Children with weak calf muscles often walk in a rigid ankle brace. It holds the foot, but it also blocks the push-off that they are trying to relearn. A children's rehabilitation clinic needs a powered ankle-foot orthosis for the right leg that supports the shank and adds push-off during gait training. The clinic's orthotist fits each one to one child, supplies a scan of that leg, and services the device with hand tools.

The clinic's waist pack holds the 36 V battery, motor drive (5.6 A at most), controller and hand-held stop. Its harness ends in two size-0 push-pull plugs, with 3 and 12 poles. The controller needs the assisting force, the ankle's position and the gait phase. Without power the ankle must stay free to move. Use is indoors at 25 °C, with sweat and drips, and no skin may be pinched.

The maker is a small orthopaedic workshop. It can't pay for tooling that fits only one leg, and one technician assembles each device.

| Need | Target or limit |
|---|---|
| Volume | 20 a year, each for another leg |
| Working range | 15° toes up, 20° toes down |
| Mechanical stops | before 20° up and 25° down |
| Assisting moment over that range | 8 N m lasting, 20 N m for 0.5 s |
| Ankle speed | 4.2 rad/s |
| Overload at the toes-up stop | a 40 kg child's weight, 125 mm ahead of the ankle; twice that in a stumble |
| Mass on the leg | 1.2 kg |
| Width at the ankle | 90 mm |
| Stand-out behind the calf's skin | 120 mm |
| Shoe | heel up to 45 mm tall, clear of anything behind it |
| Metal that can be touched | 56 °C (IEC 60601-1, touched up to 10 s) |
| Build cost without waist pack | €5,000 |

The designer's answer:

**From steps to newtons**

Three cases size the device: 8 N m lasting, 20 N m at push-off, and the child's weight on the toes-up stop. The last is 40 kg × 9.81 × 0.125 m = 49 N m, more than twice the motor's 20 N m.

I pull the heel up with a strut behind the calf. Its lower pin lies 71.5 mm behind the ankle axis. The lever is 70.9 mm in neutral, 71.0 mm at 15° up and 62.1 mm at 20° down, so 20° down governs the motor. On the toes-up stop the lever is 70.5 mm, and the strut sees 49 / 0.0705 = about 700 N, or 1,400 N in a stumble.

**Where the motor can go**

| Choice | Taken | Alternative | Why it loses |
|---|---|---|---|
| Place of the drive | behind the calf | beside the ankle | the hinge region is 80 mm wide; a 30 mm motor makes it 110 mm, over 90 |
| Motor to screw | side by side, 2:1 belt | in line, direct | 80 N, so 5.0 N m at 20° down, under 8; a 2 mm lead would restore it but makes back-driving harder |
| Motor diameter | 30 mm | 45 mm | stand-out grows from 108 to 123 mm, over 120 |
| Screw | ball screw, 4 mm lead | trapezoidal 8 × 1.5 | its lead angle of 3.8° is under the friction angle (8.5° at 0.15), so the ankle locks without power |
| Shells | printed from the scan | laminated over a cast | a mould and handwork for every leg |

**Motor, belt and screw**

- Lasting force: 0.060 N m × 2 × 2π / 0.004 m × 0.85 = 160 N. That gives 9.9 N m at 20° down and 11.3 N m in neutral. The motor is rated for 0.070 N m.
- Peak: 330 N takes 4.1 A and gives 330 × 0.0621 = 20.5 N m at the worst angle.
- Speed: 300 mm/s over the longest lever, 71.6 mm, is 4.2 rad/s. The motor then turns at 9,000 rpm and generates 0.030 × 942 = 28 V, and its winding drops up to 5.6 × 0.75 = 4 V: 32 of the 36 V.
- Inertia: everything that turns, seen at the strut, is about 18 kg. Reaching 300 mm/s in 70 ms takes 18 × 0.3 / 0.07 = 77 N. At 5.6 A the drive has about 120 N beyond the 330 N.

The nut turns and the screw only slides, so spindle, load cell and rod form one rigid strut. The nut's pulley and bearing sleeve are one piece, in a matched pair of 12 × 24 × 6 angular-contact bearings that take thrust both ways.

**Stops that spare the nut**

A brass collar on the spindle's top slides in a milled yoke. It keeps the spindle from turning and meets a rubber bumper at each end: 26 mm in (22.3° down) and 22 mm out (17.7° up). The child's weight therefore goes from collar to cap, the bearings' outer rings, frame and calf pivots, and bypasses the ball nut and belt. This path adds up to 700 / 8.8 mm² = 80 MPa to the spindle's M4 stud, and puts 700 / 14.2 mm² = 49 MPa on the rod's M5 thread. The stud's nut, at 2 N m, already loads it with about 2,500 N, or 284 MPa, so a stumble may bring 443 MPa; the spindle's steel must be chosen for that. The 2 kN load cell covers the stumble.

**A hinge that lets the heel roll**

Two bought polyurethane flexures join the shells, one at each side of the ankle. At peak push-off they share the strut's 330 N, and their thick waists bear on ledges in both shells. On the toes-up stop they share 700 N, and in a stumble 1,400 N; their maker must still rate them for it. They also let the heel roll and twist, so the strut's foot holds a spherical bearing that keeps this bending out of rod and screw. Behind the ankle the calf shell is cut away in a wedge, and foam forms its last 9 mm so that the closing gap meets skin softly.

**Getting 700 N into nylon**

At the calf, a 7075 fork holds the drive on two 5 mm pins in acetal bushes. Its four M3 screws end in a 3 mm rolled plate sunk in the cuff, where the wall is 7 mm thick. The fork's base is 9 mm thick. At 6 mm a stumble would bring it to about 490 MPa, against a strength of 503, and if it broke the child would fall. At 9 mm it sees at most 490 × 6 / 9 = 327 MPa, under the 503 / 1.5 = 335 MPa that I allow. That sum lets the stress fall only in step with the thickness; in bending it falls with the square. At the heel, clevis, stem and a curved blade 24 × 31 × 5.3 mm are one milled piece. The blade sits in a closed pocket in the heel's wall, bedded in epoxy and pinned by two M4 screws. The stem leaves the shell 53 mm above the sole, over the shoe's heel.

**What twenty a year allows**

| Pieces | Material | Process | What it asks of the shape |
|---|---|---|---|
| Foot and calf shells, rim cap | PA12, dyed | nylon powder printing | 0.2 mm gaps; rims tumbled smooth |
| Lattice cover, guard, tower, adapter pad | PA12 | nylon powder printing | openings for powder to leave |
| Frame, fork, heel bracket, knuckle, cap, yoke, sensor housing | 7075-T6 | milling, hard anodised | inside corners with a cutter's radius |
| Nut pulley, sensor lid | 7075-T6 | turning; teeth milled | seats on one axis |
| Calf plate | 5052-H32 | laser cut, rolled, drilled | constant radius |
| Stop collar | brass C360 | milling | flat flanks |
| Rod, spacer; pivot pins | stainless 303; 420 | turning; pins hardened and ground | plain diameters |
| Pivot bushes | acetal | turning | short blind bore |
| Liner, pads, tongue; bumpers | foam; NBR | cut from sheet | constant thickness |
| Straps and their ends | webbing, leather | cut and sewn | ends thicker than their tunnels |
| Sensor board | FR4 | etched, soldered, coated | tongues for the end sensors |

Motor, belt, motor pulley, ball screw, bearings, load cell, flexures and sockets are bought.

**Leads past a moving strut**

Both harness sockets (size 0, 3 and 12 poles) sit under the roof, their nuts free for a box spanner. The motor's leads have keyed plugs in cradles. The load cell's lead hangs in a slack loop, passes a clip in the guard, and is tied to the tower before its plug, so a snag doesn't unplug it. One board reads force, gait phase and three Hall sensors. The outer two are taught to trip 2 mm before the stops, outside the working range. The ankle's angle is worked out from the stroke.

**One technician's assembly, and the orthotist's service**

1. Fit inserts, heel bracket and calf mount. Screw in the outer flexure through the inner ankle's screw holes, then the inner one.
2. Thread the straps through their tunnels from behind, and stick in the liner.
3. Build the drive on its frame: bearings, nut pulley, motor, screw, belt, strut, yoke, tower, board, cover, guard.
4. Pin the drive into the fork, then the strut to the heel.

For service, hex keys, a 7 mm spanner and a pick free the heel pin and both calf pins, and the drive leaves whole. The guard comes off past the spindle for the belt. The yoke's grease is renewed with cover and tower off.

**Check against the brief**

| Target | Verdict |
|---|---|
| 20 a year, each for another leg | met: shells, rim cap and adapter pad are printed from each scan, without a mould |
| Working range | met: 15° up, 20° down |
| Stops | met: 17.7° up, 22.3° down; 19.3° and 24.2° with the bumpers squashed flat |
| 8 N m lasting | met: 9.9 N m at the worst angle |
| 20 N m for 0.5 s | met: 20.5 N m at the worst angle, with 4.1 of the drive's 5.6 A |
| 4.2 rad/s | met at the longest lever, with no margin |
| Weight on the stop, and stumble | both to be tested, once flexures, fork screws and heel wall are worked out at 1,400 N; in a stumble the fork's base has an estimated margin of 503 / 327 = 1.54 |
| 1.2 kg | met: about 1.0 kg, estimated |
| 90 mm at the ankle | met: 80 mm |
| 120 mm behind the calf | met: 108 mm |
| Shoe heel of 45 mm | met: 53 mm |
| 56 °C | to be tested: about 54 °C estimated at 160 N; past 56 °C the drive cuts the current back |
| Free without power | to be tested |
| No pinching | to be tested on a dummy leg |
| Force, position, gait phase | met: load cell, motor encoder, inertial sensor |
| Sweat and drips | to be tested |
| €5,000 | not costed, quotes are needed; printed shells, stock drive parts and no moulds serve it |

These trade-offs remain:

- Without power the child still swings 18 × 0.0709² = 0.09 kg m² of drive inertia. Reaching 4.2 rad/s in 70 ms takes 77 × 0.0709 = 5.5 N m, and the reversal at toe-off, at 120 N, takes 120 × 0.0621 = 7.5 N m, both before friction. Whether this is free enough is a question to the clinic; if not, the motor needs a lighter rotor.
- The collar relies on grease; dry, it would wear out early, so a wear test must set the greasing interval.
- The lattice is open. The board has a coat and an eave against drips, but the device can't be washed.
- The heel's wall is thick around the blade, which takes room in the shoe.

Fork and heel anchor still need a look after every stumble.

design.py (build123d, millimetres) builds the pieces and their assembly, and ends with product, the parts list, where each made piece names the folder of its shop programs. Its other words: bodies: what moves as one, the first standing still; joins: how the copies of a body hold; joints: a tree, each at 0 in the pose drawn; stops: copies that meet at the end of a range; loops: pins that close a linkage; couples: gears, screws, belts and cables; cables: drawn only; order: each copy with the way it comes from, and how far; show: about six seconds of the product at work; stands: false if it is held, hung or bolted down; in_place: wound, tied or threaded where it sits; yearly: how many are made in a year; spec: the ratings, loads, sizes and flows of such a product; drives: what moves each axis; tools: tool points with their payload; unit: two parts of one bought reducer or screw; tolerances: datums, sizes and fits that matter, by piece. Part 1 of 3:

FILE: design.py
"""Powered ankle-foot orthosis for a child's right leg: two printed shells on flexures, and a belt-driven ball screw behind the calf that lifts the heel."""
import functools
import math

from build123d import *


# ---- Linkage: x to the toes, y to the left, z up
ANKLE = Vector(-4.5, -3, 62)  # midway between the flexures
HEEL_PIN = Vector(-76, 0, 65)
STRUT, LEAN = 248, 5.5  # heel pin to calf pivot with the ankle neutral, leaning back
STROKE_IN, STROKE_OUT = 26, 22  # to the stops: 22.3 degrees toes down, 17.7 toes up
WORK_IN, WORK_OUT = 23.5, 18.7  # the working stroke: 20 degrees toes down, 15 toes up
TOES_DOWN, TOES_UP = 22.5, 17.8  # a little more than the ends of the stroke give
PIVOT_SWING = [-2.4, 0.2]  # the calf pivot is free, and follows the stroke so far
HEEL_TILT = 12  # the heel bracket stands square to the heel cup
PIVOT = HEEL_PIN + Vector(-math.sin(math.radians(LEAN)), 0, math.cos(math.radians(LEAN))) * STRUT
ACTUATOR = Pos(PIVOT) * Rot(0, -LEAN, 0)  # origin on the calf pivot, z up the screw
HEEL = Pos(HEEL_PIN) * Rot(0, HEEL_TILT, 0)  # origin on the heel pin, x along the stem

# ---- Threads: pitch, clearance hole, countersunk head
PITCH = {2: 0.4, 2.5: 0.45, 3: 0.5, 4: 0.7, 5: 0.8, 9: 0.6, 12: 1, 14: 1}
CLEAR = {2: 2.4, 3: 3.4, 4: 4.5}
SINK = {3: 6.72, 4: 8.96}
INSERT_L, INSERT_ROOM = 4, 0.5  # heat-set brass inserts, and the room under them
ANKLE_INSERT_D, ANKLE_INSERT_HEAD = 5.6, (8, 0.8)  # the flexure's eye bears on this head, so the screw doesn't draw the insert out
BREAK, THREAD_LEAD_IN = 0.3, 0.6  # chamfers
PRINT_GAP = 0.2

# ---- Shells
CALF_WALL, FOOT_WALL = 3.5, 3.2
SOLE_T, SOLE_BLEND = 5, (3, 20)  # the sole carries push-off to the ball of the foot, and thins into the sides between these heights
HEEL_WALLS = {0: 7.8, 1: 5.8, 2: 4.2, 15: 4, 16: 4.2}  # at the rear ribs, where the heel's seat runs into the sole
CUFF_CENTRE, CUFF_R, CUFF_Z = (-4.7, -1), 47.7, (289, 345)  # here the wall is 7 thick and smooth inside; calf plate and strap ends lie within it
CUFF_FLARE, CUFF_RUN_OUT = 5.5, (32, 17)  # below and above, its inside flares out into the plain wall
LINER_ARC = 224  # one foam liner covers the plate and both strap anchors
CALF_ROWS = [  # height, back, front, middle across, half width
    (50, -51, 33, -3, 33), (82, -47, 28, -3, 32.5), (114, -43.5, 25, -2.5, 32.5), (146, -43.5, 27, -2, 34),
    (178, -45.5, 31, -1.5, 37.5), (210, -49.5, 37, -1, 42), (242, -55.5, 42, -1, 47.5), (274, -59, 46, -1, 52),
    (306, -60, 50, -1, 54.5), (338, -59.5, 53, -1, 55), (370, -56.5, 55, -1, 55)]
CALF_TRIM = [  # x, z: over the cuff, round the wing and down the front edge
    (-66, 361.5), (-29, 359.5), (-12, 357), (4.5, 354), (16, 346.5), (20.5, 333), (20, 312), (18, 284), (14, 269.5), (5.5, 262), (-7.5, 255),
    (-14, 246), (-15.5, 231), (-13, 195), (-11.5, 158), (-11.5, 132), (-9, 117), (-2, 104), (5, 90), (7, 77), (7.5, 64.5)]
CALF_WEDGE = [(-4.5, 63), (-20, 73), (-37, 85), (-66, 99)]  # rigid lower edge, open to the rear for plantarflexion
TONGUE_AT, TONGUE_TILT = (-16.7, -3, 76), 6  # a foam tongue forms the last 9 mm of that edge, so that the closing wedge nips no skin
TONGUE_R, TONGUE_T, TONGUE_ARC, TONGUE_H, TONGUE_DROP = 27.8, 2, 170, 25, 8  # it reaches so much lower at its ends than behind the tendon
FOOT_TOP = 70
FOOT_RIBS = [  # round the foot from the heel by the outer side: edge of the sole, widest point, place at FOOT_TOP
    ((-43, -6), (-62, -4, 25), (-53, -4)), ((-40, -18), (-54, -24.5, 21), (-45.5, -21)), ((-26, -27), (-32, -38, 20), (-26, -33)),
    ((0, -31), (0, -42, 19), (0, -35)), ((30, -35), (30, -46, 18), (30, -37)), ((65, -51), (65, -61, 16), (65, -46)),
    ((100, -57), (100, -68, 14), (100, -58)), ((135, -61), (140, -72, 14), (137, -66)), ((153, -46), (163, -53, 14), (159, -50)),
    ((163, -19), (174, -17, 14), (170, -17)), ((152, -1), (159, 10, 14), (156, 6)), ((120, 4), (120, 15, 14), (120, 9)),
    ((80, -3), (80, 15, 22), (80, 12)), ((40, -4), (40, 24, 32), (40, 22)), ((2, 7), (2, 30, 30), (2, 29.5)),
    ((-24, 12), (-28, 26, 26), (-25, 26)), ((-39, 6), (-48.5, 14, 26), (-42.5, 13))]
HEEL_RIM = [(-66, 62.5), (-40, 63), (-20, 62.5), (-4.5, 61), (8, 58.5)]
TOE_RIM = 5.5
OUTER_RIM = [(8, 58.5), (23, 50), (36, 42), (51, 34.5), (66, 26), (78, 17), (90, 9.5), (102, 6.3), (118, TOE_RIM)]
INNER_RIM = [(8, 58.5), (30, 51), (52, 41), (71, 31), (90, 16.5), (105, 9.5), (132, TOE_RIM)]
FOOT_MIDDLE, FOOT_END = -12, 190
BULGE_OUT, BULGE_RISE, BULGE_FLAT, BULGE_ROOT_R = 40, 1.5, 2, 2
BULGE_FLANK, BULGE_BLEND = (9.5, 35.5), (14, 31)  # across from the flexure's middle, and out from the ankle's
FLEX_SEAT, FLEX_T, FLEX_W, FLEX_EYE = 34.2, 4, 11, 11  # size of the flexure
FLEX_WAIST, FLEX_WAIST_L, FLEX_WAIST_OUT = 9, 10, 3.3  # its waist lies in the gap, and its shoulders bear on a ledge in each shell
FLEX_HOLE, FLEX_HEAD_OUT = 5.2, 38.4  # the inner ankle's screws go in from outside, and their holes let the tools through to the outer ankle
STRAP_Z, STRAP_W, STRAP_T = 300, 40, 1.5  # the straps run in grooves in the wings
STRAP_CENTRE, STRAP_R, STRAP_BACK, STRAP_LAP = (-8.2, -0.25), 52.2, 101, 40  # they close by hook and loop over the shin
KEEPER_FROM, KEEPER_ARC, KEEPER_T = 76, 13, 2  # each passes through a tunnel in the wall, and its sewn-on end, sunk behind that, is too thick to follow
STRAP_END_ARC, SHIN_PAD_T, SHIN_PAD_ARC = 11.5, 3, 80

# ---- Fork and calf mount, from the calf pivot
FORK_IN, FORK_OUT, FORK_H, FORK_NOSE = 21, 26, 26, 6.5
FORK_BASE, FORK_FACE = 26.5, 35.5  # the base between them is thick enough for a stumble
CHEEK_WINDOWS = [(5.5, 14.5, 2.3, 3.8), (22, 27.5, 4.9, 5.9)]  # from, to, half height at each
CHEEK_WINDOW_DEPTH = 8  # the larger one runs on into the base, and opens into the window there
CHEEK_WINDOW_R = 1.1  # round corners
BASE_WINDOW, BASE_WINDOW_Y, BASE_WINDOW_R = (12, 8), 14.5, 2.2  # between the two windows the base is solid, and takes the screws
PAD_WINDOW_H = 11
FORK_SCREWS, FORK_SCREW_SUNK = (14, 17), 0.2
CALF_PLATE, CALF_PLATE_Z, CALF_PLATE_CORNER = (60, 46, 3), 316, 8  # the backing plate overlaps the adapter pad all round, with 4 mm of wall between
FOAM_T = 1.5  # liner and heel pad
PIN_D, PIN_L, PIN_HOLE = 4.98, 12, 5  # the pins slide in reamed holes
PIN_LOCK_Y, PIN_GROOVE = 23.6, (4.4, 2.6)  # a set screw from below bears in this groove; a pick through its hole starts the pin out
BUSH_SEAT, BUSH_D, BUSH_BORE, BUSH_FLANGE = 7, 6.96, 5.05, 10  # the bushes slide in, and the cheeks keep them there
BUSH_PILOT, BUSH_VENT, REAM_SHORT = 4.8, 2.5, 0.5  # the floor of each bush stops its pin flush with the cheek

# ---- Cover
MOTOR_X = -33.8
COVER_R, COVER_OVAL, COVER_STEP, COVER_NOSE, COVER_WALL = 17.5, 0.5, 3, 19, 2  # the left side mirrors the right
STEP_FROM, STEP_TO = -14, -5
COVER_TOP, COVER_FRONT_LOW, COVER_REAR_LOW = 54, -65, -67
BELT_Z, BAND_H, BAND_PROUD, BAND_FROM, STRIP_H = -37.5, 20, 1.5, -35, 8
SOCKET_X, ROOF_OPENING = -16.5, (11, 25)
PIVOT_BOSS_R = 8.5
RIB, FINE_RIB, CELL_R = 2.2, 1, 1.1
REAR_FIELD, SIDE_FIELD = (-25.5, 25.5, -62.5, 49.5), (-16, 14.5, -22.5, 48)  # from, to, bottom, top; the rear one is measured round the curve
NARROW_FIELD, LOW_FIELD = (-32.5, -27, -22.5, 49), (-32.5, 14, -61.5, -50.5)
FRONT_FIELD = (-15, 15, -18, 42)
ROOF_FIELD, ROOF_CELL, ROOF_BORDER = (-8, 15, -16.5, 16.5), 5.5, 3.5
REAR_SEEDS = [  # each cell of the lattice holds what is nearest to its seed
    (26, 49), (12.5, 45.5), (21, 40), (13.5, 38), (18, 28.5), (24.5, 28), (13.5, 20), (22.5, 16), (15.5, 9), (23.5, 2.5), (15.5, 2), (14.5, -6.5), (25.5, -9.5),
    (16, -14), (22.5, -15), (20.5, -24), (25, -27), (14, -29.5), (21, -37), (25.5, -44), (16, -51), (25.5, -52), (20, -61)]
BACK_SEEDS = [
    (3.5, 46.5), (5.5, 34.5), (9, 27.5), (3.5, 20.5), (6, 12), (7, 5), (6, -3), (7, -10.5), (8, -19.5), (3, -29.5), (9.5, -40.5), (6.5, -48), (6, -56), (10.5, -63.5),
    (-5, 46.5), (-4, 36.5), (-5, 27), (-4, 12), (-4, 3.5), (-4, -4), (-2, -13), (-4, -20), (-8, -30), (-3, -39.5), (-3.5, -51), (-2.5, -61.5), (-11, -42), (-11, -62)]
SIDE_SEEDS = [
    (-15.5, 47), (1.5, 45), (-7.5, 43.5), (13.5, 42), (7, 39.5), (-11, 35), (2.5, 34), (-3.5, 30.5), (10.5, 29.5), (-13.5, 27), (6.5, 24), (-3.5, 20.5), (-14.5, 18.5),
    (13, 18), (7.5, 15), (-1, 12.5), (-8, 10.5), (-14, 8.5), (9, 6.5), (1, 2), (-15.5, 0), (-10, -0.5), (11.5, -3), (-15.5, -6.5), (-7.5, -8.5), (14, -10.5),
    (7.5, -12.5), (-15, -15), (-1, -15), (13, -19.5), (-7.5, -20.5), (6.5, -20.5), (-15.5, -21.5)]
NARROW_SEEDS = [
    (-28.5, 49), (-32, 48.5), (-29, 45), (-32, 43.5), (-27.5, 40.5), (-31, 39.5), (-29, 37), (-32.5, 35.5), (-32, 32), (-27.5, 30.5), (-31, 28), (-28.5, 25),
    (-32.5, 24.5), (-31.5, 21), (-28, 20.5), (-32, 17.5), (-28.5, 16), (-31.5, 14), (-28.5, 11.5), (-32.5, 9), (-28, 7), (-32, 3.5), (-27.5, 2.5), (-30, -2.5),
    (-32, -3.5), (-28, -6.5), (-31, -7.5), (-31.5, -11.5), (-28, -11.5), (-32, -16), (-28.5, -16), (-30, -19.5), (-32, -22), (-28.5, -22.5)]
LOW_SEEDS = [
    (-32, -51), (-28, -53.5), (-24, -52), (-19, -53), (-16, -51), (-12.5, -51), (-9, -51.5), (-6, -51), (-2, -50.5), (3, -51), (5, -53.5), (10, -54), (13.5, -51),
    (-30.5, -56.5), (-26, -57.5), (-22.5, -56.5), (-15, -56), (-11, -55), (-4.5, -55), (0.5, -54.5), (13.5, -57), (-32, -61), (-28.5, -61), (-25, -61.5),
    (-21.5, -61), (-18.5, -59), (-14.5, -61.5), (-11, -58.5), (-6, -58), (-4, -62), (-2, -58.5), (2.5, -60), (7.5, -58.5), (10.5, -62)]

# ---- Drive; all of it but the screw's lower end lies under the cover
BELT_PITCH, BELT_W, BELT_BACK, BELT_TEETH, PITCH_LINE = 3, 6, 1.2, 44, 0.38  # HTD 132-3M-6
NUT_TEETH, MOTOR_TEETH, PULLEY_W, GROOVE_D, GROOVE_SUNK, TOOTH_TIP_R = 28, 14, 7, 1.9, 0.3, 0.3
PULLEY_LOW, PULLEY_TOP = BELT_Z - PULLEY_W / 2, BELT_Z + PULLEY_W / 2
PULLEY_FLANGE, PULLEY_HUB, PULLEY_HUB_L = 16, 13, 6  # this flange guides the belt from below, and the nut pulley's from above
MOTOR_D, MOTOR_L, MOTOR_PILOT, MOTOR_PCD, MOTOR_SHAFT, MOTOR_SHAFT_L, MOTOR_FLAT = 30, 47, 12, 24, 5, 23, 2
ROTOR_D, ROTOR_L, ENCODER_D, ENCODER_L = 15, 24, 16, 8
SLACKEN, TIGHTEN = 1, 0.3  # the motor slides so far each way in its slots
LEAD, SCREW_STARTS, SCREW_D, SCREW_ROOT, SCREW_PILOT, SCREW_PILOT_L = 4, 2, 7.5, 6.4, 6, 4
SCREW_STUD, SCREW_STUD_THREAD = 9, 5.5  # M4, for the collar and its nut
NUT_D, NUT_BODY_L, NUT_FLATS, NUT_THREAD, NUT_NOSE_L = 16, 17, (14, 5), 14, 6  # a ball nut without a flange, screwed in by its M14 x 1 nose: it has little inertia
NUT_SEAT, NUT_Z, NUT_LOCK_Z = NUT_D + 0.03, PULLEY_LOW + 1.5, BELT_Z + 1  # the pulley centres its body, and a set screw in a tooth's groove locks its nose
BEARING_IN, BEARING_OUT, BEARING_W, BEARING_RING, BEARING_Z = 12, 24, 6, 15.8, -29  # ISO 15 size 7901
BEARING_TOP = BEARING_Z + 2 * BEARING_W
SLEEVE_FLANGE, SLEEVE_FLANGE_T, SLEEVE_HUB, SLEEVE_HUB_TOP = 29, 1, 18, BEARING_Z - 1  # the nut pulley is one piece with the sleeve that runs in the bearings
SLEEVE_BORE, SLEEVE_RELIEF, SLEEVE_SHOULDER, SLEEVE_TAPPED, SLEEVE_DRILLED = 8.5, 10.6, 15, NUT_NOSE_L + 0.3, NUT_NOSE_L + 2
SPACER_D, SPACER_BORE, SPACER_T, LOCK_NUT_T, LOCK_NUT_AF = 15.5, 12.05, 2, 4, 17
FRAME_R, FRAME_NOSE, FRAME_LOW, MOTOR_Z, FRAME_TOP, FRAME_BACK, SHOULDER_D = 15, COVER_NOSE - COVER_WALL, -31, -25, -14.4, -16.5, 21
EAR_IN, EAR_OUT, EAR_W, EAR_TOP = 13, FRAME_R + COVER_STEP, 12, 6
CAP_SIZE, CAP_R, CAP_LOW, CAP_TOP, CAP_RECESS, CAP_CEILING, CAP_HOLE = (34, 25.4), 3, -14, -9, 20.5, -10.5, 9  # it clamps the outer rings and stays clear of the frame
CAP_SPIGOT, CAP_SCREWS = BEARING_OUT - 0.04, (26.4, 17.4)
COVER_SCREWS_LOW, COVER_SCREWS_HIGH = (12.5, -26.5), (7.5, 48.2)  # y, z
CAP_THREAD, COVER_THREAD = 7.5, 7
GUARD_WALL, GUARD_GAP, GUARD_LOW, GUARD_RIM, GUARD_HOLE, GUARD_SLOT = 1.2, 0.4, -64.5, -43, 10, 8.5
GUARD_POST, GUARD_POST_D, GUARD_WELL_D, GUARD_WELL_BORE, GUARD_SEAT = (-18.2, 4.9), 5.6, 8.6, 6.2, -45.5
GUARD_VENT, GUARD_VENTS, GUARD_VENT_STEP, GUARD_VENT_Z = (2.5, 22), 9, 20, -49  # slots in its round back let air reach the underside of the motor's plate
COLLAR_SIZE, COLLAR_H, COLLAR_R, COLLAR_BORE = (16, 11.4), 5, 1, 4.1  # its flanks slide in the yoke: the spindle can't turn, and the magnet faces the board
BUMPER_L, BUMPER_T, BUMPER_HOLE = 15, 2, 8.4
MAGNET_D, MAGNET_T = 3, 2
MAGNET_SEAT, MAGNET_HOLE = COLLAR_SIZE[0] / 2 - MAGNET_T - 0.2, MAGNET_D + 0.05
COLLAR_Z = CAP_TOP + BUMPER_T + STROKE_OUT
HEAD_Z = COLLAR_Z + COLLAR_H + STROKE_IN + BUMPER_T
YOKE_SIZE, YOKE_GAP, YOKE_TOP, YOKE_FOOT_T = (16, 23), COLLAR_SIZE[1] + 0.2, 51.6, 4  # its head is the toes-down stop, and the cap's four screws hold it down
YOKE_HOLE, YOKE_RELIEF, YOKE_ROOT_R, BOARD_THREAD = 9, 2.2, 1, 5.5
TOWER_W, TOWER_WALL, TOWER_BANDS = 20, 1.5, [(15, 21), (31, YOKE_TOP)]  # its side walls leave room for the board's plugs
SHELF_Z, SHELF_T, SHELF_W, SHELF_BACK, GUSSET_H = 46, 3, 30.2, -24, 9
EAVE_Z, EAVE_T, EAVE_W, EAVE_BACK = 44.8, 1.5, 35, 2  # sheds drips past the board and its plugs
SOCKET_Y, SOCKET_D, SOCKET_FLATS, SOCKET_FLANGE, SOCKET_NUT = 7.2, 9, 8.2, (12, 1.5), (11, 2)  # push-pull sockets of size 0, M9 x 0.6
SOCKET_NOSE, SOCKET_L = 5.8, 13  # they go in from below, and their nuts lie free on top, with room for a box spanner of 16
LINK_SIZE, LINK_AT, CRADLE_WALL, CRADLE_LIP = (11, 5, 18), (-15.7, 12.6, 6), 1.2, 1.3  # the two plug pairs in the motor's leads stand in cradles that the cover closes
BOARD_SIZE, BOARD_T, BOARD_Z, BOARD_R = (34, 45), 1.6, 21.5, 1
BOARD_HOLES, BOARD_HOLE_D = [(7.5, -11), (-7.5, 11)], CLEAR[2]
BUS_PLUG, CELL_PLUG, PLUG_SIZE = (-13.6, 4), (13.6, -11.5), (3.2, 6.8, 5.7)  # on the board's back, beside the tower
BOARD_TABS = [(10, -28.7), (7.6, 24.7)]  # width and end of the tongues that carry the two end sensors
# The middle Hall switch gives the encoder its zero. The linear Hall sensors at the ends face the magnet when the collar is on its stops, and are taught to
# trip 2 mm before: at 20.4 degrees toes down and 16.1 toes up, outside the working stroke. Braking from full speed takes those 2 mm.
HALL_Y = [COLLAR_Z + COLLAR_H / 2 + stroke - BOARD_Z for stroke in (-STROKE_OUT, 0, STROKE_IN)]
LEAD_D, LEAD_WAY, LEAD_GROOVE, LEAD_CLIP_D = 1.5, (10.5, 16.5), 3, 5.5  # the load cell's lead is guided in the guard, and passes the frame in a groove
TIE_AT, SADDLE_T = (7, 16, sum(TOWER_BANDS[0]) / 2), 3  # here that lead is tied to a saddle on the tower, so a pull on its loop doesn't reach the plug
TIE_W, TIE_T, TIE_HEAD, TIE_BITE = 2.5, 1, (3.5, 4.5, 4.5), 0.2  # drawn tight, the cable tie sinks so far into the jacket

# ---- Strut
SENSOR_Z, SENSOR_R, SENSOR_T, SENSOR_TOP, SENSOR_EDGE = -132, 12.5, 16, 11.5, 1.5
SENSOR_FLANK, SENSOR_FOOT = 32, (5.8, -17.5)  # the flank leaves the disc so many degrees below its middle
SENSOR_NECKS = [(10.5, -20.5), (8.5, -24.5)]
BOSS_D, BOSS_H, BOSS_EDGE, LUG_W, LUG_BLEND, LUG_ROUND_FROM = 8.5, 6, 0.5, 5.5, 2.1, 5.6
CAVITY_D, CAVITY_HALF, LID_SEAT, LID_D = 20, 5.2, 21, 20.96  # room for the load cell, whose flats lie between floor and lid
CELL_D, CELL_H, CELL_FLATS, CELL_THREAD, CELL_OUTLET = 12, 16, 10, 5, (3, 7.5)  # its lead leaves sideways
GROMMET_D, GROMMET_L, GROMMET_HEAD = 6.5, 5, (8, 1)  # the lead's plug passes the lid's bore, and a slit grommet closes it
ROD_D = 5
ROD_GUIDE, SCREW_GUIDE, ROD_IN_KNUCKLE, KNUCKLE_THREAD = 5.1, 6.1, 6.8, 8
EYE_R, EYE_W, COLLAR_OUT, KNUCKLE_W, KNUCKLE_NECK, KNUCKLE_TOP = 8, 7, 10, 10.5, 9, 18.5
BALL_OUT, BALL_RING_W, BALL_W, BALL_D = 14, 4, 6, 10  # spherical plain bearing ISO 12240-1 GE5: the heel may roll and twist
BALL_SEAT, BALL_SHOULDER = BALL_OUT - 0.03, 12.5  # it is pressed in against a shoulder
KNUCKLE_LUG_Y, KNUCKLE_LUG_TOP = 7, 16.5
ROD_LOW = -STRUT + KNUCKLE_TOP - ROD_IN_KNUCKLE
ROD_L = SENSOR_Z - CELL_H / 2 + CELL_THREAD - ROD_LOW
ROD_THREADS = (7, 8.5)  # thread lengths at the load cell and at the knuckle
CLEVIS_R, CLEVIS_GAP, CLEVIS_W, CLEVIS_DEPTH, CLEVIS_L, CLEVIS_BLEND, CLEVIS_CORNER = 7, 9, 18, 9.5, 13, 8, 2.1  # the eye has room to tilt 8 degrees
HEEL_PIN_L, HEEL_PIN_THREAD, SHIM_T = 20, 8, 1  # shoulder screw after ISO 7379; two washers fill the shoulder, and the nut seats on its end
STEM_W, STEM_H = 15, 8
HEEL_APEX = -4.5  # the heel cup is deepest so far across from the stem
# Clevis, stem and a curved blade are one piece; the blade is let down into a pocket in the heel's wall, which bears on both its faces
BLADE_BACK, BLADE_FRONT, HEEL_FACE = (23.7, 17), (29, 20), (32.3, 20)  # apex and radius of the blade's faces, and of the wall's inside
BLADE_W, BLADE_LOW, BLADE_ROOT_R, BLADE_UNDER_R, BLADE_TIP_R = STEM_W - 2 * HEEL_APEX, -31, 3.1, 3, 1.6
BLADE_SCREWS, BLADE_SCREW_L = [(HEEL_FACE[0] - 0.1, HEEL_APEX, z) for z in (-15.5, -26)], 8  # they pin the blade against the strut's pull
HEEL_SEAT_ARC, HEEL_RUN_OUT = 80, 45  # the wall keeps its thickness round the blade right up to the rim
HEEL_PAD_W, HEEL_PAD_LOW, HEEL_PAD_TOP = 22, -32, 4.5

UP = (Align.CENTER, Align.CENTER, Align.MIN)
DOWN = (Align.CENTER, Align.CENTER, Align.MAX)
FORWARD, BACK, LEFT, RIGHT, UPWARD, DOWNWARD = (1, 0, 0), (-1, 0, 0), (0, 1, 0), (0, -1, 0), (0, 0, 1), (0, 0, -1)
SIDES = (-1, 1)


# ---- Shapes that several pieces share
def turned(points):
    """A solid of revolution about z through (radius, z) points."""
    with BuildPart() as part:
        with BuildSketch(Plane.XZ):
            Polygon(*points, align=None)
        revolve(axis=Axis.Z)
    return part.part


def ring(outer, bore, height, edge=BREAK):
    """A ring that stands on z = 0, with its edges broken."""
    with BuildPart() as part:
        Cylinder(outer / 2, height, align=UP)
        Hole(bore / 2)
        if edge:
            chamfer(part.edges().filter_by(GeomType.CIRCLE), edge)
    return part.part


def drill_depth(d, depth):
    """How deep the full tap drill goes under a blind thread."""
    return depth + 2 * PITCH[d]


def tapped(d, depth):
    """A blind tapped hole from z = 0 down, with the tap drill's point."""
    core, end = (d - PITCH[d]) / 2, drill_depth(d, depth)
    return turned([(0, 0), (d / 2, 0), (d / 2, -depth), (core, -depth), (core, -end), (0, -end - core * math.tan(math.radians(20)))])


def curved(radius, thickness, arc, height):
    """Part of a tube that stands on z = 0 and runs from the x axis so many degrees round; radius is its outer one."""
    with BuildPart() as part:
        with BuildSketch(Plane.XZ):
            with Locations((radius - thickness / 2, height / 2)):
                Rectangle(thickness, height)
        revolve(axis=Axis.Z, revolution_arc=arc)
    return part.part


def sunk_hole(d, clear, well, deep):
    """Room for a countersunk screw whose head's top lies on z = 0, with a well above it."""
    return turned([(0, deep), (well / 2, deep), (well / 2, (well - SINK[d]) / 2), (clear / 2, (clear - SINK[d]) / 2), (clear / 2, -deep), (0, -deep)])


def facing(at, way):
    """A place whose z points that way."""
    return Plane(at, z_dir=way).location


def corners(size):
    return [(i * size[0] / 2, j * size[1] / 2) for i in (-1, 1) for j in (-1, 1)]


def on_circle(diameter, count=4, start=45):
    return [(diameter / 2 * math.cos(a), diameter / 2 * math.sin(a)) for a in (math.radians(start + 360 * k / count) for k in range(count))]


def plan(radius, nose, corner=0, oval=0):
    """Outline of cover, frame and guard: round behind the motor, or longer there by oval, and wider by a smooth step round the nut."""
    middle = ((STEP_FROM + STEP_TO) / 2, radius + COVER_STEP / 2)
    with BuildSketch() as sketch:
        with BuildLine():
            if oval:
                EllipticalCenterArc((MOTOR_X, 0), radius + oval, radius, start_angle=90, arc_size=90)
            else:
                CenterArc((MOTOR_X, 0), radius, 90, 90)
            Line((MOTOR_X, radius), (STEP_FROM, radius))
            rise = TangentArc((STEP_FROM, radius), middle, tangent=(1, 0))
            TangentArc(middle, (STEP_TO, radius + COVER_STEP), tangent=rise % 1)
            Polyline((STEP_TO, radius + COVER_STEP), (nose, radius + COVER_STEP), (nose, 0))
            mirror(about=Plane.XZ)
        make_face()
        if corner:
            fillet([v for v in sketch.vertices().group_by(Axis.X)[-1] if abs(v.Y) > 1], corner)
    return sketch.sketch


# ---- Shells
def skin(rings, wall=None):
    """A smooth solid through rings of points; with a wall for each point, the room inside it. The first and last rings stay flat."""
    guide = rings[len(rings) // 2]
    steps = [0]
    for a, b in zip(guide, guide[1:] + guide[:1]):
        steps.append(steps[-1] + (b - a).length)
    wires = []
    for i, points in enumerate(rings):
        below, above = rings[max(i - 1, 0)], rings[min(i + 1, len(rings) - 1)]
        moved = []
        for k, point in enumerate(points):
            inward = (above[k] - below[k]).cross(points[(k + 1) % len(points)] - points[k - 1]).normalized()
            if i == 0 and point.Z < 1:  # the sole
                inward = Vector(0, 0, 1)
            elif i in (0, len(rings) - 1):
                inward = Vector(inward.X, inward.Y, 0)
            moved.append(point + inward * wall(point, k) if wall else point)
        wires.append(Wire([Edge.make_spline(moved, periodic=True, parameters=steps)]))
    return Solid.make_loft(wires)


def calf_wall(point, rib):
    return CALF_WALL


def foot_wall(point, rib):
    share = min(max((point.Z - SOLE_BLEND[0]) / (SOLE_BLEND[1] - SOLE_BLEND[0]), 0), 1)
    return SOLE_T + (HEEL_WALLS.get(rib, FOOT_WALL) - SOLE_T) * share * share * (3 - 2 * share)


@functools.cache
def calf_form(wall=None):
    turns = [math.radians(30 * k) for k in range(12)]
    return skin([[Vector((back + front) / 2 + (front - back) / 2 * math.cos(t), y + half * math.sin(t), z) for t in turns] for z, back, front, y, half in CALF_ROWS], wall)


@functools.cache
def foot_form(wall=None):
    ribs = []
    for sole, wide, top in FOOT_RIBS:
        sole, wide, top = Vector(sole), Vector(wide), Vector(top) + Vector(0, 0, FOOT_TOP)
        out, up = Vector(wide.X, wide.Y) - sole, Vector(0, 0, 1)
        rib = Wire([Edge.make_bezier(sole, sole + out * 0.55 + up * 0.04 * out.length, wide - up * 0.55 * wide.Z, wide),
                    Edge.make_bezier(wide, wide + up * (FOOT_TOP - wide.Z) / 2, top)])
        ribs.append([rib @ (k / 24) for k in range(25)])
    return skin([list(points) for points in zip(*ribs)], wall)


def ankle_side(side, out):
    """The plane of a flexure, so far out from the middle of the ankle; its z points to the leg and its y up."""
    return Plane(ANKLE + Vector(0, side * out, 0), x_dir=(side, 0, 0), z_dir=(0, -side, 0))


@functools.cache
def ankle_bulges():
    """The ovals over the flexures: a crown that runs out into the wall by a hollow blend."""
    with BuildSketch(Plane.XY) as half:
        with BuildLine():
            crown = Line((0, BULGE_OUT), (BULGE_FLAT, BULGE_OUT))
            flank = TangentArc(crown @ 1, BULGE_FLANK, tangent=crown % 1)
            blend = TangentArc(flank @ 1, BULGE_BLEND, tangent=flank % 1)
            Polyline(blend @ 1, blend @ 1 + (blend % 1) * 6, (0, BULGE_OUT / 2), crown @ 0)
        make_face()
    with BuildPart() as bulge:
        revolve(half.sketch.moved(Pos(0, 0, FLEX_EYE)), Axis((0, 0, FLEX_EYE), (0, -1, 0)), 180)
        mirror(about=Plane.XY)
        extrude([half.sketch.face(), half.sketch.face().mirror(Plane.YZ)], FLEX_EYE, dir=(0, 0, 1), both=True)
    return [Pos(ANKLE) * Pos(0, 0, BULGE_RISE) * Rot(0, 0, turn) * bulge.part for turn in (0, 180)]


def flexure_pockets(end):
    """Both pockets, and at their upper (1) or lower (-1) end a blind hole for an insert on the right, and a screw's hole on the left."""
    with BuildPart() as part:
        for side in (-1, 1):
            seat = ankle_side(side, FLEX_SEAT)
            with BuildSketch(seat):
                SlotCenterToCenter(2 * FLEX_EYE, FLEX_W + 2 * PRINT_GAP, rotation=90)
            extrude(amount=3 * FLEX_T)
            with BuildSketch(seat):
                Rectangle(FLEX_WAIST + 1, FLEX_WAIST_L + PRINT_GAP)
            extrude(amount=-FLEX_WAIST_OUT - 0.5)
        with Locations(ankle_side(-1, FLEX_SEAT) * Pos(0, end * FLEX_EYE)):
            Cylinder(ANKLE_INSERT_D / 2, INSERT_L + INSERT_ROOM, align=DOWN)
            Cylinder(ANKLE_INSERT_HEAD[0] / 2 + PRINT_GAP, ANKLE_INSERT_HEAD[1], align=DOWN)
        with Locations(facing(ANKLE + Vector(0, FLEX_HEAD_OUT, end * FLEX_EYE), LEFT)):
            add(sunk_hole(4, FLEX_HOLE, SINK[4], 5))
    return part.part


def cuff():
    """All that lies outside the cuff's smooth inside."""
    (low, high), flared = CUFF_Z, CUFF_R + CUFF_FLARE
    with BuildPart() as part:
        with BuildSketch(Plane.YZ):
            with BuildLine():
                Line((CUFF_R, low), (CUFF_R, high))
                below = TangentArc((CUFF_R, low), (flared, low - CUFF_RUN_OUT[0]), tangent=(0, -1))
                above = TangentArc((CUFF_R, high), (flared, high + CUFF_RUN_OUT[1]), tangent=(0, 1))
                Polyline(below @ 1, below @ 1 + Vector(CUFF_R, 0), above @ 1 + Vector(CUFF_R, 0), above @ 1)
            make_face()
        revolve(axis=Axis.Z)
    return Pos(CUFF_CENTRE) * part.part


def strap_way(side, radius):
    """In one wing: the open groove in which the strap lies, its tunnel, and the pocket for its end."""
    deep, tunnel_end = 4 * STRAP_T, KEEPER_FROM + KEEPER_ARC
    ways = [(0, KEEPER_FROM, deep), (KEEPER_FROM, tunnel_end, STRAP_T + 2 * PRINT_GAP), (tunnel_end, STRAP_BACK + 0.3, deep)]
    with BuildPart() as part:
        for start, end, depth in ways:
            add(Pos(0, 0, -0.5) * Rot(0, 0, start if side > 0 else -end) * curved(radius + PRINT_GAP, depth, end - start, STRAP_W + 1))
    return STRAP * part.part


def calf_plate_arc():
    return math.degrees(CALF_PLATE[0] / CUFF_R)


def calf_plate_recess():
    """Its walls run straight forward, the way the plate comes in."""
    _, height, thickness = CALF_PLATE
    width = 2 * (CUFF_R + thickness) * math.sin(math.radians(calf_plate_arc() / 2))
    with BuildPart() as part:
        with BuildSketch(Plane.YZ):
            RectangleRounded(width + 2 * PRINT_GAP, height + 2 * PRINT_GAP, CALF_PLATE_CORNER - 1)
        extrude(amount=-2 * CUFF_R)
        Cylinder(CUFF_R + thickness, 2 * height, mode=Mode.INTERSECT)
    return Pos(*CUFF_CENTRE, CALF_PLATE_Z) * part.part


def make_calf_shell():
    bed = curved(TONGUE_R, 2 * TONGUE_T, TONGUE_ARC + 1, TONGUE_H + 2 * TONGUE_DROP + PRINT_GAP)
    with BuildPart() as room:
        add(calf_form(calf_wall))
        add(cuff(), mode=Mode.SUBTRACT)
    with BuildPart() as shell:
        add(calf_form())
        add(ankle_bulges())
        add(room.part, mode=Mode.SUBTRACT)
        with BuildSketch(Plane.XZ):
            with BuildLine():
                Spline(*CALF_TRIM)
                Line(CALF_TRIM[-1], CALF_WEDGE[0])
                Spline(*CALF_WEDGE)
                Line(CALF_WEDGE[-1], CALF_TRIM[0])
            make_face()
        extrude(amount=70, both=True, mode=Mode.INTERSECT)
        add([strap_way(-1, STRAP_R), strap_way(1, STRAP_R - STRAP_T)], mode=Mode.SUBTRACT)
        add(flexure_pockets(1), mode=Mode.SUBTRACT)
        add(TONGUE * Pos(0, 0, -2 * TONGUE_DROP) * Rot(0, 0, -0.5) * bed, mode=Mode.SUBTRACT)
        add(calf_plate_recess(), mode=Mode.SUBTRACT)
        with Locations(*fork_screw_heads()):
            Cylinder(CLEAR[3] / 2, 12, align=DOWN, mode=Mode.SUBTRACT)
    return shell.part


def heel_round(apex, radius):
    """A circle in the heel bracket's plan that follows the heel cup."""
    return Pos(apex + radius, HEEL_APEX) * Circle(radius, mode=Mode.PRIVATE)


def heel_strip(width):
    return Pos(HEEL_FACE[0], HEEL_APEX) * Rectangle(BLADE_W, width, mode=Mode.PRIVATE)


def stem_plan(gap=0):
    """Stem and blade seen from above, flush on the left; with a gap, their pocket. The screws draw the blade's front against the wall."""
    with BuildSketch() as sketch:
        add(heel_round(BLADE_BACK[0] - gap, BLADE_BACK[1] + gap) & heel_strip(BLADE_W + 2 * gap))
        with Locations((CLEVIS_L, 0)):
            Rectangle(HEEL_FACE[0] - CLEVIS_L, STEM_W + 2 * gap, align=(Align.MIN, Align.CENTER))
        add(heel_round(*BLADE_FRONT), mode=Mode.SUBTRACT)
        fillet(max((v for v in sketch.vertices() if abs(v.Y + STEM_W / 2 + gap) < 0.01), key=lambda v: v.X), BLADE_ROOT_R - gap)
        fillet(sketch.vertices().sort_by(Axis.X)[-2:], BLADE_TIP_R)
    return sketch.sketch


def stem_and_blade(gap=0, top=0):
    """With a gap and a top above the rim, their room in the shell."""
    radius, blend, under, low = BLADE_BACK[1] + gap, BLADE_UNDER_R - gap, -STEM_H - gap, BLADE_LOW - gap
    with BuildSketch(Plane.XZ) as half:
        Polygon((0, low), (radius, low), (radius, under), (2 * radius, under), (2 * radius, top), (0, top), align=None)
        fillet([v for v in half.sketch_local.vertices() if abs(v.X - radius) + abs(v.Y - under) < 0.01], blend)
    with BuildPart() as rounded:
        revolve(half.sketch, Axis.Z)
    with BuildPart() as part:
        with BuildSketch(Plane.XY.offset(low)):
            add(stem_plan(gap))
        extrude(amount=top - low)
        add(Pos(sum(BLADE_BACK), HEEL_APEX) * rounded.part, mode=Mode.INTERSECT)
    return part.part


def heel_seat():
    """All that lies behind the heel's smooth inside: round in the middle, and running straight out into the plain wall."""
    with BuildPart() as part:
        with BuildSketch():
            with BuildLine():
                arc = CenterArc((sum(HEEL_FACE), HEEL_APEX), HEEL_FACE[1], 180 - HEEL_SEAT_ARC / 2, HEEL_SEAT_ARC)
                left, right = arc @ 0 - (arc % 0) * HEEL_RUN_OUT, arc @ 1 + (arc % 1) * HEEL_RUN_OUT
                Polyline(arc @ 1, right, (0, right.Y), (0, left.Y), left, arc @ 0)
            make_face()
        extrude(amount=FOOT_TOP, both=True)
    return HEEL * part.part


@functools.cache
def foot_blank():
    """The foot shell trimmed to its rim, without pockets and holes."""
    with BuildPart() as room:
        add(foot_form(foot_wall))
        add(heel_seat(), mode=Mode.SUBTRACT)
    with BuildPart() as shell:
        add(foot_form())
        add(ankle_bulges())
        fillet([e for e in shell.edges(Select.NEW) if e.center().Z < FOOT_TOP - 0.5], BULGE_ROOT_R)
        add(room.part, mode=Mode.SUBTRACT)
        for rim, way in ((OUTER_RIM, 1), (INNER_RIM, -1)):
            with BuildSketch(Plane.XZ.offset(-FOOT_MIDDLE)):
                with BuildLine():
                    Spline(*HEEL_RIM)
                    Spline(*rim)
                    Polyline(rim[-1], (FOOT_END, rim[-1][1]), (FOOT_END, 100), (HEEL_RIM[0][0], 100), HEEL_RIM[0])
                make_face()
            extrude(amount=80, dir=(0, -way, 0), mode=Mode.SUBTRACT)
    return shell.part


def make_foot_shell():
    with BuildPart() as shell:
        add(foot_blank())
        add(flexure_pockets(-1), mode=Mode.SUBTRACT)
        add(HEEL * stem_and_blade(PRINT_GAP, STEM_H), mode=Mode.SUBTRACT)
        with Locations(*[HEEL * facing(place, FORWARD) for place in BLADE_SCREWS]):
            add(sunk_hole(4, CLEAR[4] - 0.3, SINK[4], BLADE_SCREW_L + 0.5), mode=Mode.SUBTRACT)
    return shell.part


def make_rim_cap():
    """It closes the pocket over the heel bracket, flush with the rim."""
    with BuildPart() as part:
        with BuildSketch():
            add(stem_plan())
        extrude(amount=STEM_H)
        add(HEEL.inverse() * foot_blank(), mode=Mode.INTERSECT)
    return part.part


def flexure(keep, knee, reach):
    """One end of the bought flexure, parted where it bends; its back lies on z = 0, and each eye holds a countersunk steel bush."""
    with BuildPart() as part:
        with BuildSketch():
            with GridLocations(0, 2 * FLEX_EYE, 1, 2):
                Circle(FLEX_W / 2)
            Rectangle(FLEX_WAIST, 2 * FLEX_EYE)
        extrude(amount=FLEX_T)
        Box(FLEX_WAIST, FLEX_WAIST_L, FLEX_WAIST_OUT, align=DOWN)
        fillet(part.edges().group_by(Axis.Z)[0].filter_by(Axis.Y), 2.5)
        with Locations((0, FLEX_EYE, FLEX_T), (0, -FLEX_EYE, FLEX_T)):
            CounterSinkHole(FLEX_HOLE / 2, SINK[4] / 2, counter_sink_angle=90)
        with BuildSketch():
            Circle(knee)
            with Locations((0, reach)):
                Rectangle(2 * FLEX_W, 2 * FLEX_EYE, align=(Align.CENTER, Align.MAX))
        extrude(amount=2 * FLEX_T, both=True, mode=keep)
    return part.part


def make_flexure_foot_end():
    return flexure(Mode.INTERSECT, FLEX_WAIST / 2 - 0.05, 0)


def make_flexure_calf_end():
    return flexure(Mode.SUBTRACT, FLEX_WAIST / 2, 2)


def make_flexure_nut():
    """Bought with the flexure; its knurled barrel is pressed into the eye."""
    return turned([(2, 0), (SINK[4] / 2, 0), (FLEX_HOLE / 2, (FLEX_HOLE - SINK[4]) / 2), (FLEX_HOLE / 2, -FLEX_T + PRINT_GAP), (2, -FLEX_T + PRINT_GAP)])


def make_loop_strap():
    """The outer strap; its soft pile faces the leg."""
    return curved(STRAP_R, STRAP_T, STRAP_BACK + STRAP_LAP, STRAP_W)


def make_hook_strap():
    """The inner strap; its hooks face away from the leg."""
    return curved(STRAP_R - STRAP_T, STRAP_T, STRAP_BACK + STRAP_LAP, STRAP_W)


def make_strap_end():
    return curved(STRAP_R - STRAP_T, KEEPER_T, STRAP_END_ARC, STRAP_W)


def make_shin_pad():
    return curved(STRAP_R - 2 * STRAP_T, SHIN_PAD_T, SHIN_PAD_ARC, STRAP_W)


def make_calf_pad():
    """The liner of the cuff."""
    return curved(CUFF_R, FOAM_T, LINER_ARC, CUFF_Z[1] - CUFF_Z[0])


def heel_pad_arc():
    return 2 * math.degrees(math.asin(HEEL_PAD_W / 2 / HEEL_FACE[1]))


def make_heel_pad():
    return curved(HEEL_FACE[1], FOAM_T, heel_pad_arc(), HEEL_PAD_TOP - HEEL_PAD_LOW)


def tongue_flat():
    """The tongue as it is cut: x runs round the leg, and y up."""
    length = math.radians(TONGUE_ARC) * (TONGUE_R - TONGUE_T / 2)
    with BuildSketch() as sketch:
        with BuildLine():
            ThreePointArc((0, -TONGUE_DROP), (length / 2, 0), (length, -TONGUE_DROP))
            Polyline((length, -TONGUE_DROP), (length, TONGUE_H), (0, TONGUE_H), (0, -TONGUE_DROP))
        make_face()
    return sketch.sketch


def make_tongue():
    middle, edge = TONGUE_R - TONGUE_T / 2, tongue_flat().edges().filter_by(GeomType.CIRCLE)[0]
    centre, below = edge.arc_center, []
    for k in range(-1, 14):  # what lies under the lower edge, in sections that stand square to the foam
        turn = TONGUE_ARC * k / 12
        z = centre.Y + math.sqrt(edge.radius ** 2 - (math.radians(turn) * middle - centre.X) ** 2)
        below.append(Rot(0, 0, turn) * Plane.XZ.location * Pos(middle, z) * Rectangle(3 * TONGUE_T, 2 * TONGUE_DROP, align=(Align.CENTER, Align.MAX)))
    with BuildPart() as part:
        add(Pos(0, 0, -TONGUE_DROP - 1) * curved(TONGUE_R, TONGUE_T, TONGUE_ARC, TONGUE_H + TONGUE_DROP + 1))
        loft(below, mode=Mode.SUBTRACT)
    return part.part


# ---- Calf mount
def fork_outline():
    reach, rise = math.hypot(FORK_FACE, FORK_H / 2), math.atan2(FORK_H / 2, FORK_FACE)
    turn = rise + math.acos(FORK_NOSE / reach)
    x, z = FORK_NOSE * math.cos(turn), FORK_NOSE * math.sin(turn)
    with BuildSketch() as sketch:
        with BuildLine():
            ThreePointArc((x, z), (-FORK_NOSE, 0), (x, -z))
            Polyline((x, -z), (FORK_FACE, -FORK_H / 2), (FORK_FACE, FORK_H / 2), (x, z))
        make_face()
    return sketch.sketch


def cheek_windows():
    with BuildSketch() as sketch:
        for start, end, low, high in CHEEK_WINDOWS:
            Polygon((start, -low), (end, -high), (end, high), (start, low), align=None)
        fillet(sketch.vertices(), CHEEK_WINDOW_R)
    return sketch.sketch


def base_windows():
    with BuildSketch() as sketch:
        with GridLocations(2 * BASE_WINDOW_Y, 0, 2, 1):
            RectangleRounded(*BASE_WINDOW, BASE_WINDOW_R)
    return sketch.sketch


def make_fork():
    with BuildPart() as part:
        with BuildSketch(Plane.XZ):
            add(fork_outline())
        extrude(amount=FORK_OUT, both=True)
        with Locations((FORK_BASE, 0, 0)):
            Box(2 * FORK_BASE, 2 * FORK_IN, 2 * FORK_H, align=(Align.MAX, Align.CENTER, Align.CENTER), mode=Mode.SUBTRACT)
        with BuildSketch(Plane.XZ.offset(FORK_OUT), Plane.XZ.offset(CHEEK_WINDOW_DEPTH - FORK_OUT)):
            add(cheek_windows())
        extrude(amount=-CHEEK_WINDOW_DEPTH, mode=Mode.SUBTRACT)
        with BuildSketch(Plane.XZ):
            Circle(PIN_HOLE / 2)
        extrude(amount=FORK_OUT, both=True, mode=Mode.SUBTRACT)
        chamfer([e for e in part.edges().filter_by(GeomType.CIRCLE) if abs(e.radius - PIN_HOLE / 2) < 0.01 and abs(e.arc_center.Y) > FORK_OUT - 1], BREAK)
        with BuildSketch(Plane.YZ.offset(FORK_BASE)):
            add(base_windows())
            with Locations(*corners(FORK_SCREWS)):
                Circle(1.5)  # M3
        extrude(amount=FORK_FACE - FORK_BASE, mode=Mode.SUBTRACT)
        with GridLocations(0, 2 * PIN_LOCK_Y, 1, 2):
            Cylinder(1.25, FORK_H, align=DOWN, mode=Mode.SUBTRACT)  # M2.5
    return part.part


def make_adapter_pad():
    with BuildPart() as part:
        with BuildSketch(Plane.YZ.offset(FORK_FACE)):
            Rectangle(2 * FORK_OUT, FORK_H)
            RectangleRounded(2 * BASE_WINDOW_Y + BASE_WINDOW[0], PAD_WINDOW_H, BASE_WINDOW_R, mode=Mode.SUBTRACT)
            with Locations(*corners(FORK_SCREWS)):
                Circle(CLEAR[3] / 2, mode=Mode.SUBTRACT)
        extrude(amount=20)
        add(ACTUATOR.inverse() * calf_form(), mode=Mode.SUBTRACT)
    return part.part


def fork_screw_heads():
    """Where each screw's head lies, just under the curved face of the calf plate."""
    heads, lean = [], math.radians(LEAN)
    for y, z in corners(FORK_SCREWS):
        start = (ACTUATOR * Pos(0, y, z)).position
        face = CUFF_CENTRE[0] - math.sqrt(CUFF_R ** 2 - (y - CUFF_CENTRE[1]) ** 2)
        heads.append(ACTUATOR * facing(((face - start.X) / math.cos(lean) - FORK_SCREW_SUNK, y, z), FORWARD))
    return heads

def make_calf_plate():
    _, height, thickness = CALF_PLATE
    with BuildPart() as part:
        add(curved(CUFF_R + thickness, thickness, calf_plate_arc(), height))
        fillet(part.edges().filter_by(GeomType.LINE).group_by(SortBy.LENGTH)[0], CALF_PLATE_CORNER)
        with Locations(*[CALF_MOUNT.inverse() * head for head in fork_screw_heads()]):
            add(sunk_hole(3, CLEAR[3], SINK[3] + 4, 5), mode=Mode.SUBTRACT)
    return part.part


def pivot_bush_profile():
    flange, length, floor = FORK_IN - 0.1 - EAR_OUT, EAR_OUT - EAR_IN, FORK_OUT - PIN_L - EAR_OUT - 0.2
    return [(BUSH_VENT / 2, -length), (BUSH_D / 2 - BREAK, -length), (BUSH_D / 2, -length + BREAK), (BUSH_D / 2, 0), (BUSH_FLANGE / 2, 0), (BUSH_FLANGE / 2, flange),
            (BUSH_BORE / 2, flange), (BUSH_BORE / 2, floor + REAM_SHORT), (BUSH_PILOT / 2, floor + REAM_SHORT), (BUSH_PILOT / 2, floor), (BUSH_VENT / 2, floor)]


def make_pivot_bush():
    return turned(pivot_bush_profile())


def pivot_pin_profile():
    """From the end that lies flush with the cheek."""
    radius, root, start = PIN_D / 2, PIN_GROOVE[0] / 2, FORK_OUT - PIN_LOCK_Y - PIN_GROOVE[1] / 2
    return [(0, 0), (radius - 0.2, 0), (radius, 0.2), (radius, start), (root, start), (root, start + PIN_GROOVE[1]), (radius, start + PIN_GROOVE[1]),
            (radius, PIN_L - THREAD_LEAD_IN), (radius - THREAD_LEAD_IN, PIN_L), (0, PIN_L)]


def make_pivot_pin():
    return turned(pivot_pin_profile())


# ---- Cover
def box_field(field, inset=0):
    left, right, low, high = field
    return [(left + inset, low + inset), (right - inset, low + inset), (right - inset, high - inset), (left + inset, high - inset)]


def lattice(seeds, field, rib):
    """The corners of each seed's cell: the field, less all that lies within half a rib of another cell."""
    cells = []
    for x, y in seeds:
        cell = field
        for u, v in seeds:
            far = math.hypot(u - x, v - y)
            if not far:
                continue
            room = [(far - rib) / 2 - ((a - x) * (u - x) + (b - y) * (v - y)) / far for a, b in cell]
            kept = []
            for p, q, s, t in zip(cell, cell[1:] + cell[:1], room, room[1:] + room[:1]):
                if s >= 0:
                    kept.append(p)
                if s * t < 0:
                    kept.append((p[0] + (q[0] - p[0]) * s / (s - t), p[1] + (q[1] - p[1]) * s / (s - t)))
            cell = kept
        cell = [p for p, q in zip(cell, cell[1:] + cell[:1]) if math.dist(p, q) > 0.4]
        if len(cell) > 2:
            cells.append(cell)
    return cells


def cell_face(points, radius=0):
    edge = Wire.make_polygon(points)
    return Face(edge.offset_2d(radius) if radius else edge)


def large_cells(seeds, field):
    return lattice(seeds, box_field(field, CELL_R), RIB + 2 * CELL_R)


def rear_cell(points):
    """One cell of the round back, drawn in toward the motor's axis."""
    along, z = (sum(p[i] for p in points) / len(points) for i in (0, 1))
    way = Vector(-math.cos(along / COVER_R), -math.sin(along / COVER_R), 0)
    flat = [(COVER_R * math.tan((a - along) / COVER_R), (b - z) / math.cos((a - along) / COVER_R)) for a, b in points]
    ends = []
    for size in (0.72, 1.08):
        plane = Plane(Vector(MOTOR_X, 0, z) + way * COVER_R * size, x_dir=Vector(0, 0, 1).cross(way), z_dir=way)
        ends.append(plane * cell_face([(a * size, b * size) for a, b in flat], CELL_R * size).outer_wire())
    return Solid.make_loft(ends, ruled=True)


def roof_cells():
    """Seeds on a honeycomb, each pushed a little off its place."""
    seeds = [(ROOF_CELL * (i + j % 2 / 2 + 0.2 * math.sin(5 * i + 3 * j)), ROOF_CELL * (0.9 * j + 0.2 * math.cos(3 * i + 7 * j))) for i in range(-9, 4) for j in range(-3, 4)]
    radius, end = COVER_R - ROOF_BORDER, SOCKET_X - ROOF_OPENING[0] / 2 - 3
    rear = [(end, radius), *[(MOTOR_X + x, y) for x, y in on_circle(2 * radius, 16, 90)[:9]], (end, -radius)]
    return [cell for field in (rear, box_field(ROOF_FIELD)) for cell in lattice(seeds, field, FINE_RIB) if cell_face(cell).area > 2]


def make_lattice_cover():
    band_length = COVER_NOSE - BAND_FROM
    with BuildPart() as part:
        with BuildSketch(Plane.XY.offset(COVER_REAR_LOW)):
            add(plan(COVER_R, COVER_NOSE, 0.8, COVER_OVAL))
        extrude(amount=COVER_TOP - COVER_REAR_LOW)
        fillet(part.edges().group_by(Axis.Z)[-1], 0.6)
        with BuildSketch(Plane.XY.offset(BELT_Z)):  # the band round the belt
            add(plan(COVER_R + BAND_PROUD, COVER_NOSE))
            with Locations((BAND_FROM + band_length / 2, 0)):
                Rectangle(band_length, 60, mode=Mode.INTERSECT)
        extrude(amount=BAND_H / 2, both=True)
        with Locations((MOTOR_X / 2, 0, BELT_Z)):
            Box(-MOTOR_X, 2 * (COVER_R + COVER_STEP + BAND_PROUD), STRIP_H)
        with BuildSketch(Plane.XY.offset(COVER_REAR_LOW)):
            add(plan(COVER_R - COVER_WALL, FRAME_NOSE, oval=COVER_OVAL))
        extrude(amount=COVER_TOP - COVER_WALL - COVER_REAR_LOW, mode=Mode.SUBTRACT)
        with Locations((STEP_FROM, 0, COVER_FRONT_LOW)):
            Box(60, 60, 10, align=(Align.MIN, Align.CENTER, Align.MAX), mode=Mode.SUBTRACT)
        seeds = REAR_SEEDS + BACK_SEEDS + [(-along, z) for along, z in REAR_SEEDS]
        add([rear_cell(cell) for cell in large_cells(seeds, REAR_FIELD)], mode=Mode.SUBTRACT)
        with BuildSketch(Plane.YZ.offset(FRAME_NOSE - 0.5)):  # front wall
            add([cell_face(cell, CELL_R) for cell in large_cells(SIDE_SEEDS, FRONT_FIELD)])
            with Locations(*[(side * y, z) for y, z in (COVER_SCREWS_LOW, COVER_SCREWS_HIGH) for side in (-1, 1)]):
                Circle(CLEAR[3] / 2)
        extrude(amount=COVER_WALL + 1, mode=Mode.SUBTRACT)
        with BuildSketch(Plane.XY.offset(COVER_TOP - COVER_WALL)):
            add([cell_face(cell) for cell in roof_cells()])
            with Locations((SOCKET_X, 0)):
                RectangleRounded(*ROOF_OPENING, 1)
        extrude(amount=COVER_WALL, mode=Mode.SUBTRACT)
        with BuildSketch(Plane.XZ.offset(-FORK_OUT)):  # both sides
            add([cell_face(cell, CELL_R) for cell in large_cells(SIDE_SEEDS, SIDE_FIELD)])
            Circle(PIVOT_BOSS_R, mode=Mode.SUBTRACT)
            Circle(BUSH_FLANGE / 2 + 0.3)
            add([cell_face(cell) for seeds, field in ((NARROW_SEEDS, NARROW_FIELD), (LOW_SEEDS, LOW_FIELD)) for cell in lattice(seeds, box_field(field), FINE_RIB)])
        extrude(amount=2 * FORK_OUT, mode=Mode.SUBTRACT)
    return part.part


# ---- Drive
MOTOR_SCREWS = on_circle(MOTOR_PCD, start=0)


def motor_slots():
    """The motor slides in these to tension the belt; a straight driver reaches all four screws past belt and pulley."""
    with BuildSketch() as sketch:
        with Locations((MOTOR_X + (SLACKEN - TIGHTEN) / 2, 0)):
            SlotCenterToCenter(SLACKEN + TIGHTEN, MOTOR_PILOT + 0.2)
            with Locations(*MOTOR_SCREWS):
                SlotCenterToCenter(SLACKEN + TIGHTEN, CLEAR[3])
    return sketch.sketch


def frame_outline():
    return plan(FRAME_R, FRAME_NOSE, 2)


def make_frame():
    with BuildPart() as part:
        with BuildSketch(Plane.XY.offset(FRAME_LOW)):
            add(frame_outline())
        extrude(amount=FRAME_TOP - FRAME_LOW)
        with Locations((FRAME_BACK, 0, MOTOR_Z)):
            Box(60, 60, 30, align=(Align.MAX, Align.CENTER, Align.MIN), mode=Mode.SUBTRACT)
        with BuildSketch(Plane.XY.offset(FRAME_TOP)):  # ears for the calf pivot
            add(frame_outline())
            Rectangle(EAR_W, 2 * EAR_OUT + 2, mode=Mode.INTERSECT)
            Rectangle(EAR_W, 2 * EAR_IN, mode=Mode.SUBTRACT)
        extrude(amount=EAR_TOP - FRAME_TOP)
        add(turned([(0, FRAME_LOW), (SHOULDER_D / 2, FRAME_LOW), (SHOULDER_D / 2, BEARING_Z), (BEARING_OUT / 2, BEARING_Z), (BEARING_OUT / 2, FRAME_TOP - BREAK),
                    (BEARING_OUT / 2 + BREAK, FRAME_TOP), (0, FRAME_TOP)]), mode=Mode.SUBTRACT)
        with BuildSketch(Plane.XY.offset(FRAME_LOW)):
            add(motor_slots())
            with Locations(*[(GUARD_POST[0], side * GUARD_POST[1]) for side in (-1, 1)]):
                Circle(1.5)  # M3
        extrude(amount=MOTOR_Z - FRAME_LOW, mode=Mode.SUBTRACT)
        with Locations((LEAD_WAY[0], EAR_OUT, FRAME_LOW)):
            Cylinder(LEAD_GROOVE, FRAME_TOP - FRAME_LOW, align=UP, mode=Mode.SUBTRACT)
        with BuildSketch(Plane.XZ):
            Circle(BUSH_SEAT / 2)
        extrude(amount=EAR_OUT, both=True, mode=Mode.SUBTRACT)
        chamfer([e for e in part.edges().filter_by(GeomType.CIRCLE) if abs(e.radius - BUSH_SEAT / 2) < 0.01 and abs(e.arc_center.Y) > EAR_OUT - 1], BREAK)
        with Locations(*[(x, y, FRAME_TOP) for x, y in corners(CAP_SCREWS)]):
            add(tapped(3, CAP_THREAD), mode=Mode.SUBTRACT)
        with Locations(*[facing((FRAME_NOSE, side * COVER_SCREWS_LOW[0], COVER_SCREWS_LOW[1]), (1, 0, 0)) for side in (-1, 1)]):
            add(tapped(3, COVER_THREAD), mode=Mode.SUBTRACT)
    return part.part


def make_bearing_cap():
    with BuildPart() as part:
        with BuildSketch(Plane.XY.offset(CAP_LOW)):
            RectangleRounded(*CAP_SIZE, CAP_R)
            Circle(CAP_HOLE / 2, mode=Mode.SUBTRACT)
            with Locations(*corners(CAP_SCREWS)):
                Circle(CLEAR[3] / 2, mode=Mode.SUBTRACT)
        extrude(amount=CAP_TOP - CAP_LOW)
        with Locations((0, 0, BEARING_TOP)):
            Cylinder(CAP_SPIGOT / 2, CAP_LOW - BEARING_TOP, align=UP)
            chamfer(part.edges().group_by(Axis.Z)[0], BREAK)
            Cylinder(CAP_RECESS / 2, CAP_CEILING - BEARING_TOP, align=UP, mode=Mode.SUBTRACT)
    return part.part


SLEEVE_THREAD = BEARING_TOP + SPACER_T
SLEEVE_END = SLEEVE_THREAD + LOCK_NUT_T
SLEEVE_GROOVE = (SLEEVE_THREAD - 1.7, SLEEVE_THREAD - 0.2)  # the thread's relief lies under the spacer


def make_bearing_spacer():
    return ring(SPACER_D, SPACER_BORE, SPACER_T, 0)


def pulley_radius(teeth):
    return teeth * BELT_PITCH / math.tau - PITCH_LINE


def pulley_outline(teeth):
    """HTD 3M teeth: round grooves, and rounded tips."""
    with BuildSketch() as sketch:
        Circle(pulley_radius(teeth))
        with PolarLocations(pulley_radius(teeth) - GROOVE_SUNK, teeth):
            Circle(GROOVE_D / 2, mode=Mode.SUBTRACT)
        fillet([v for v in sketch.vertices() if abs(v.Y) > 0.01], TOOTH_TIP_R)
    return sketch.sketch
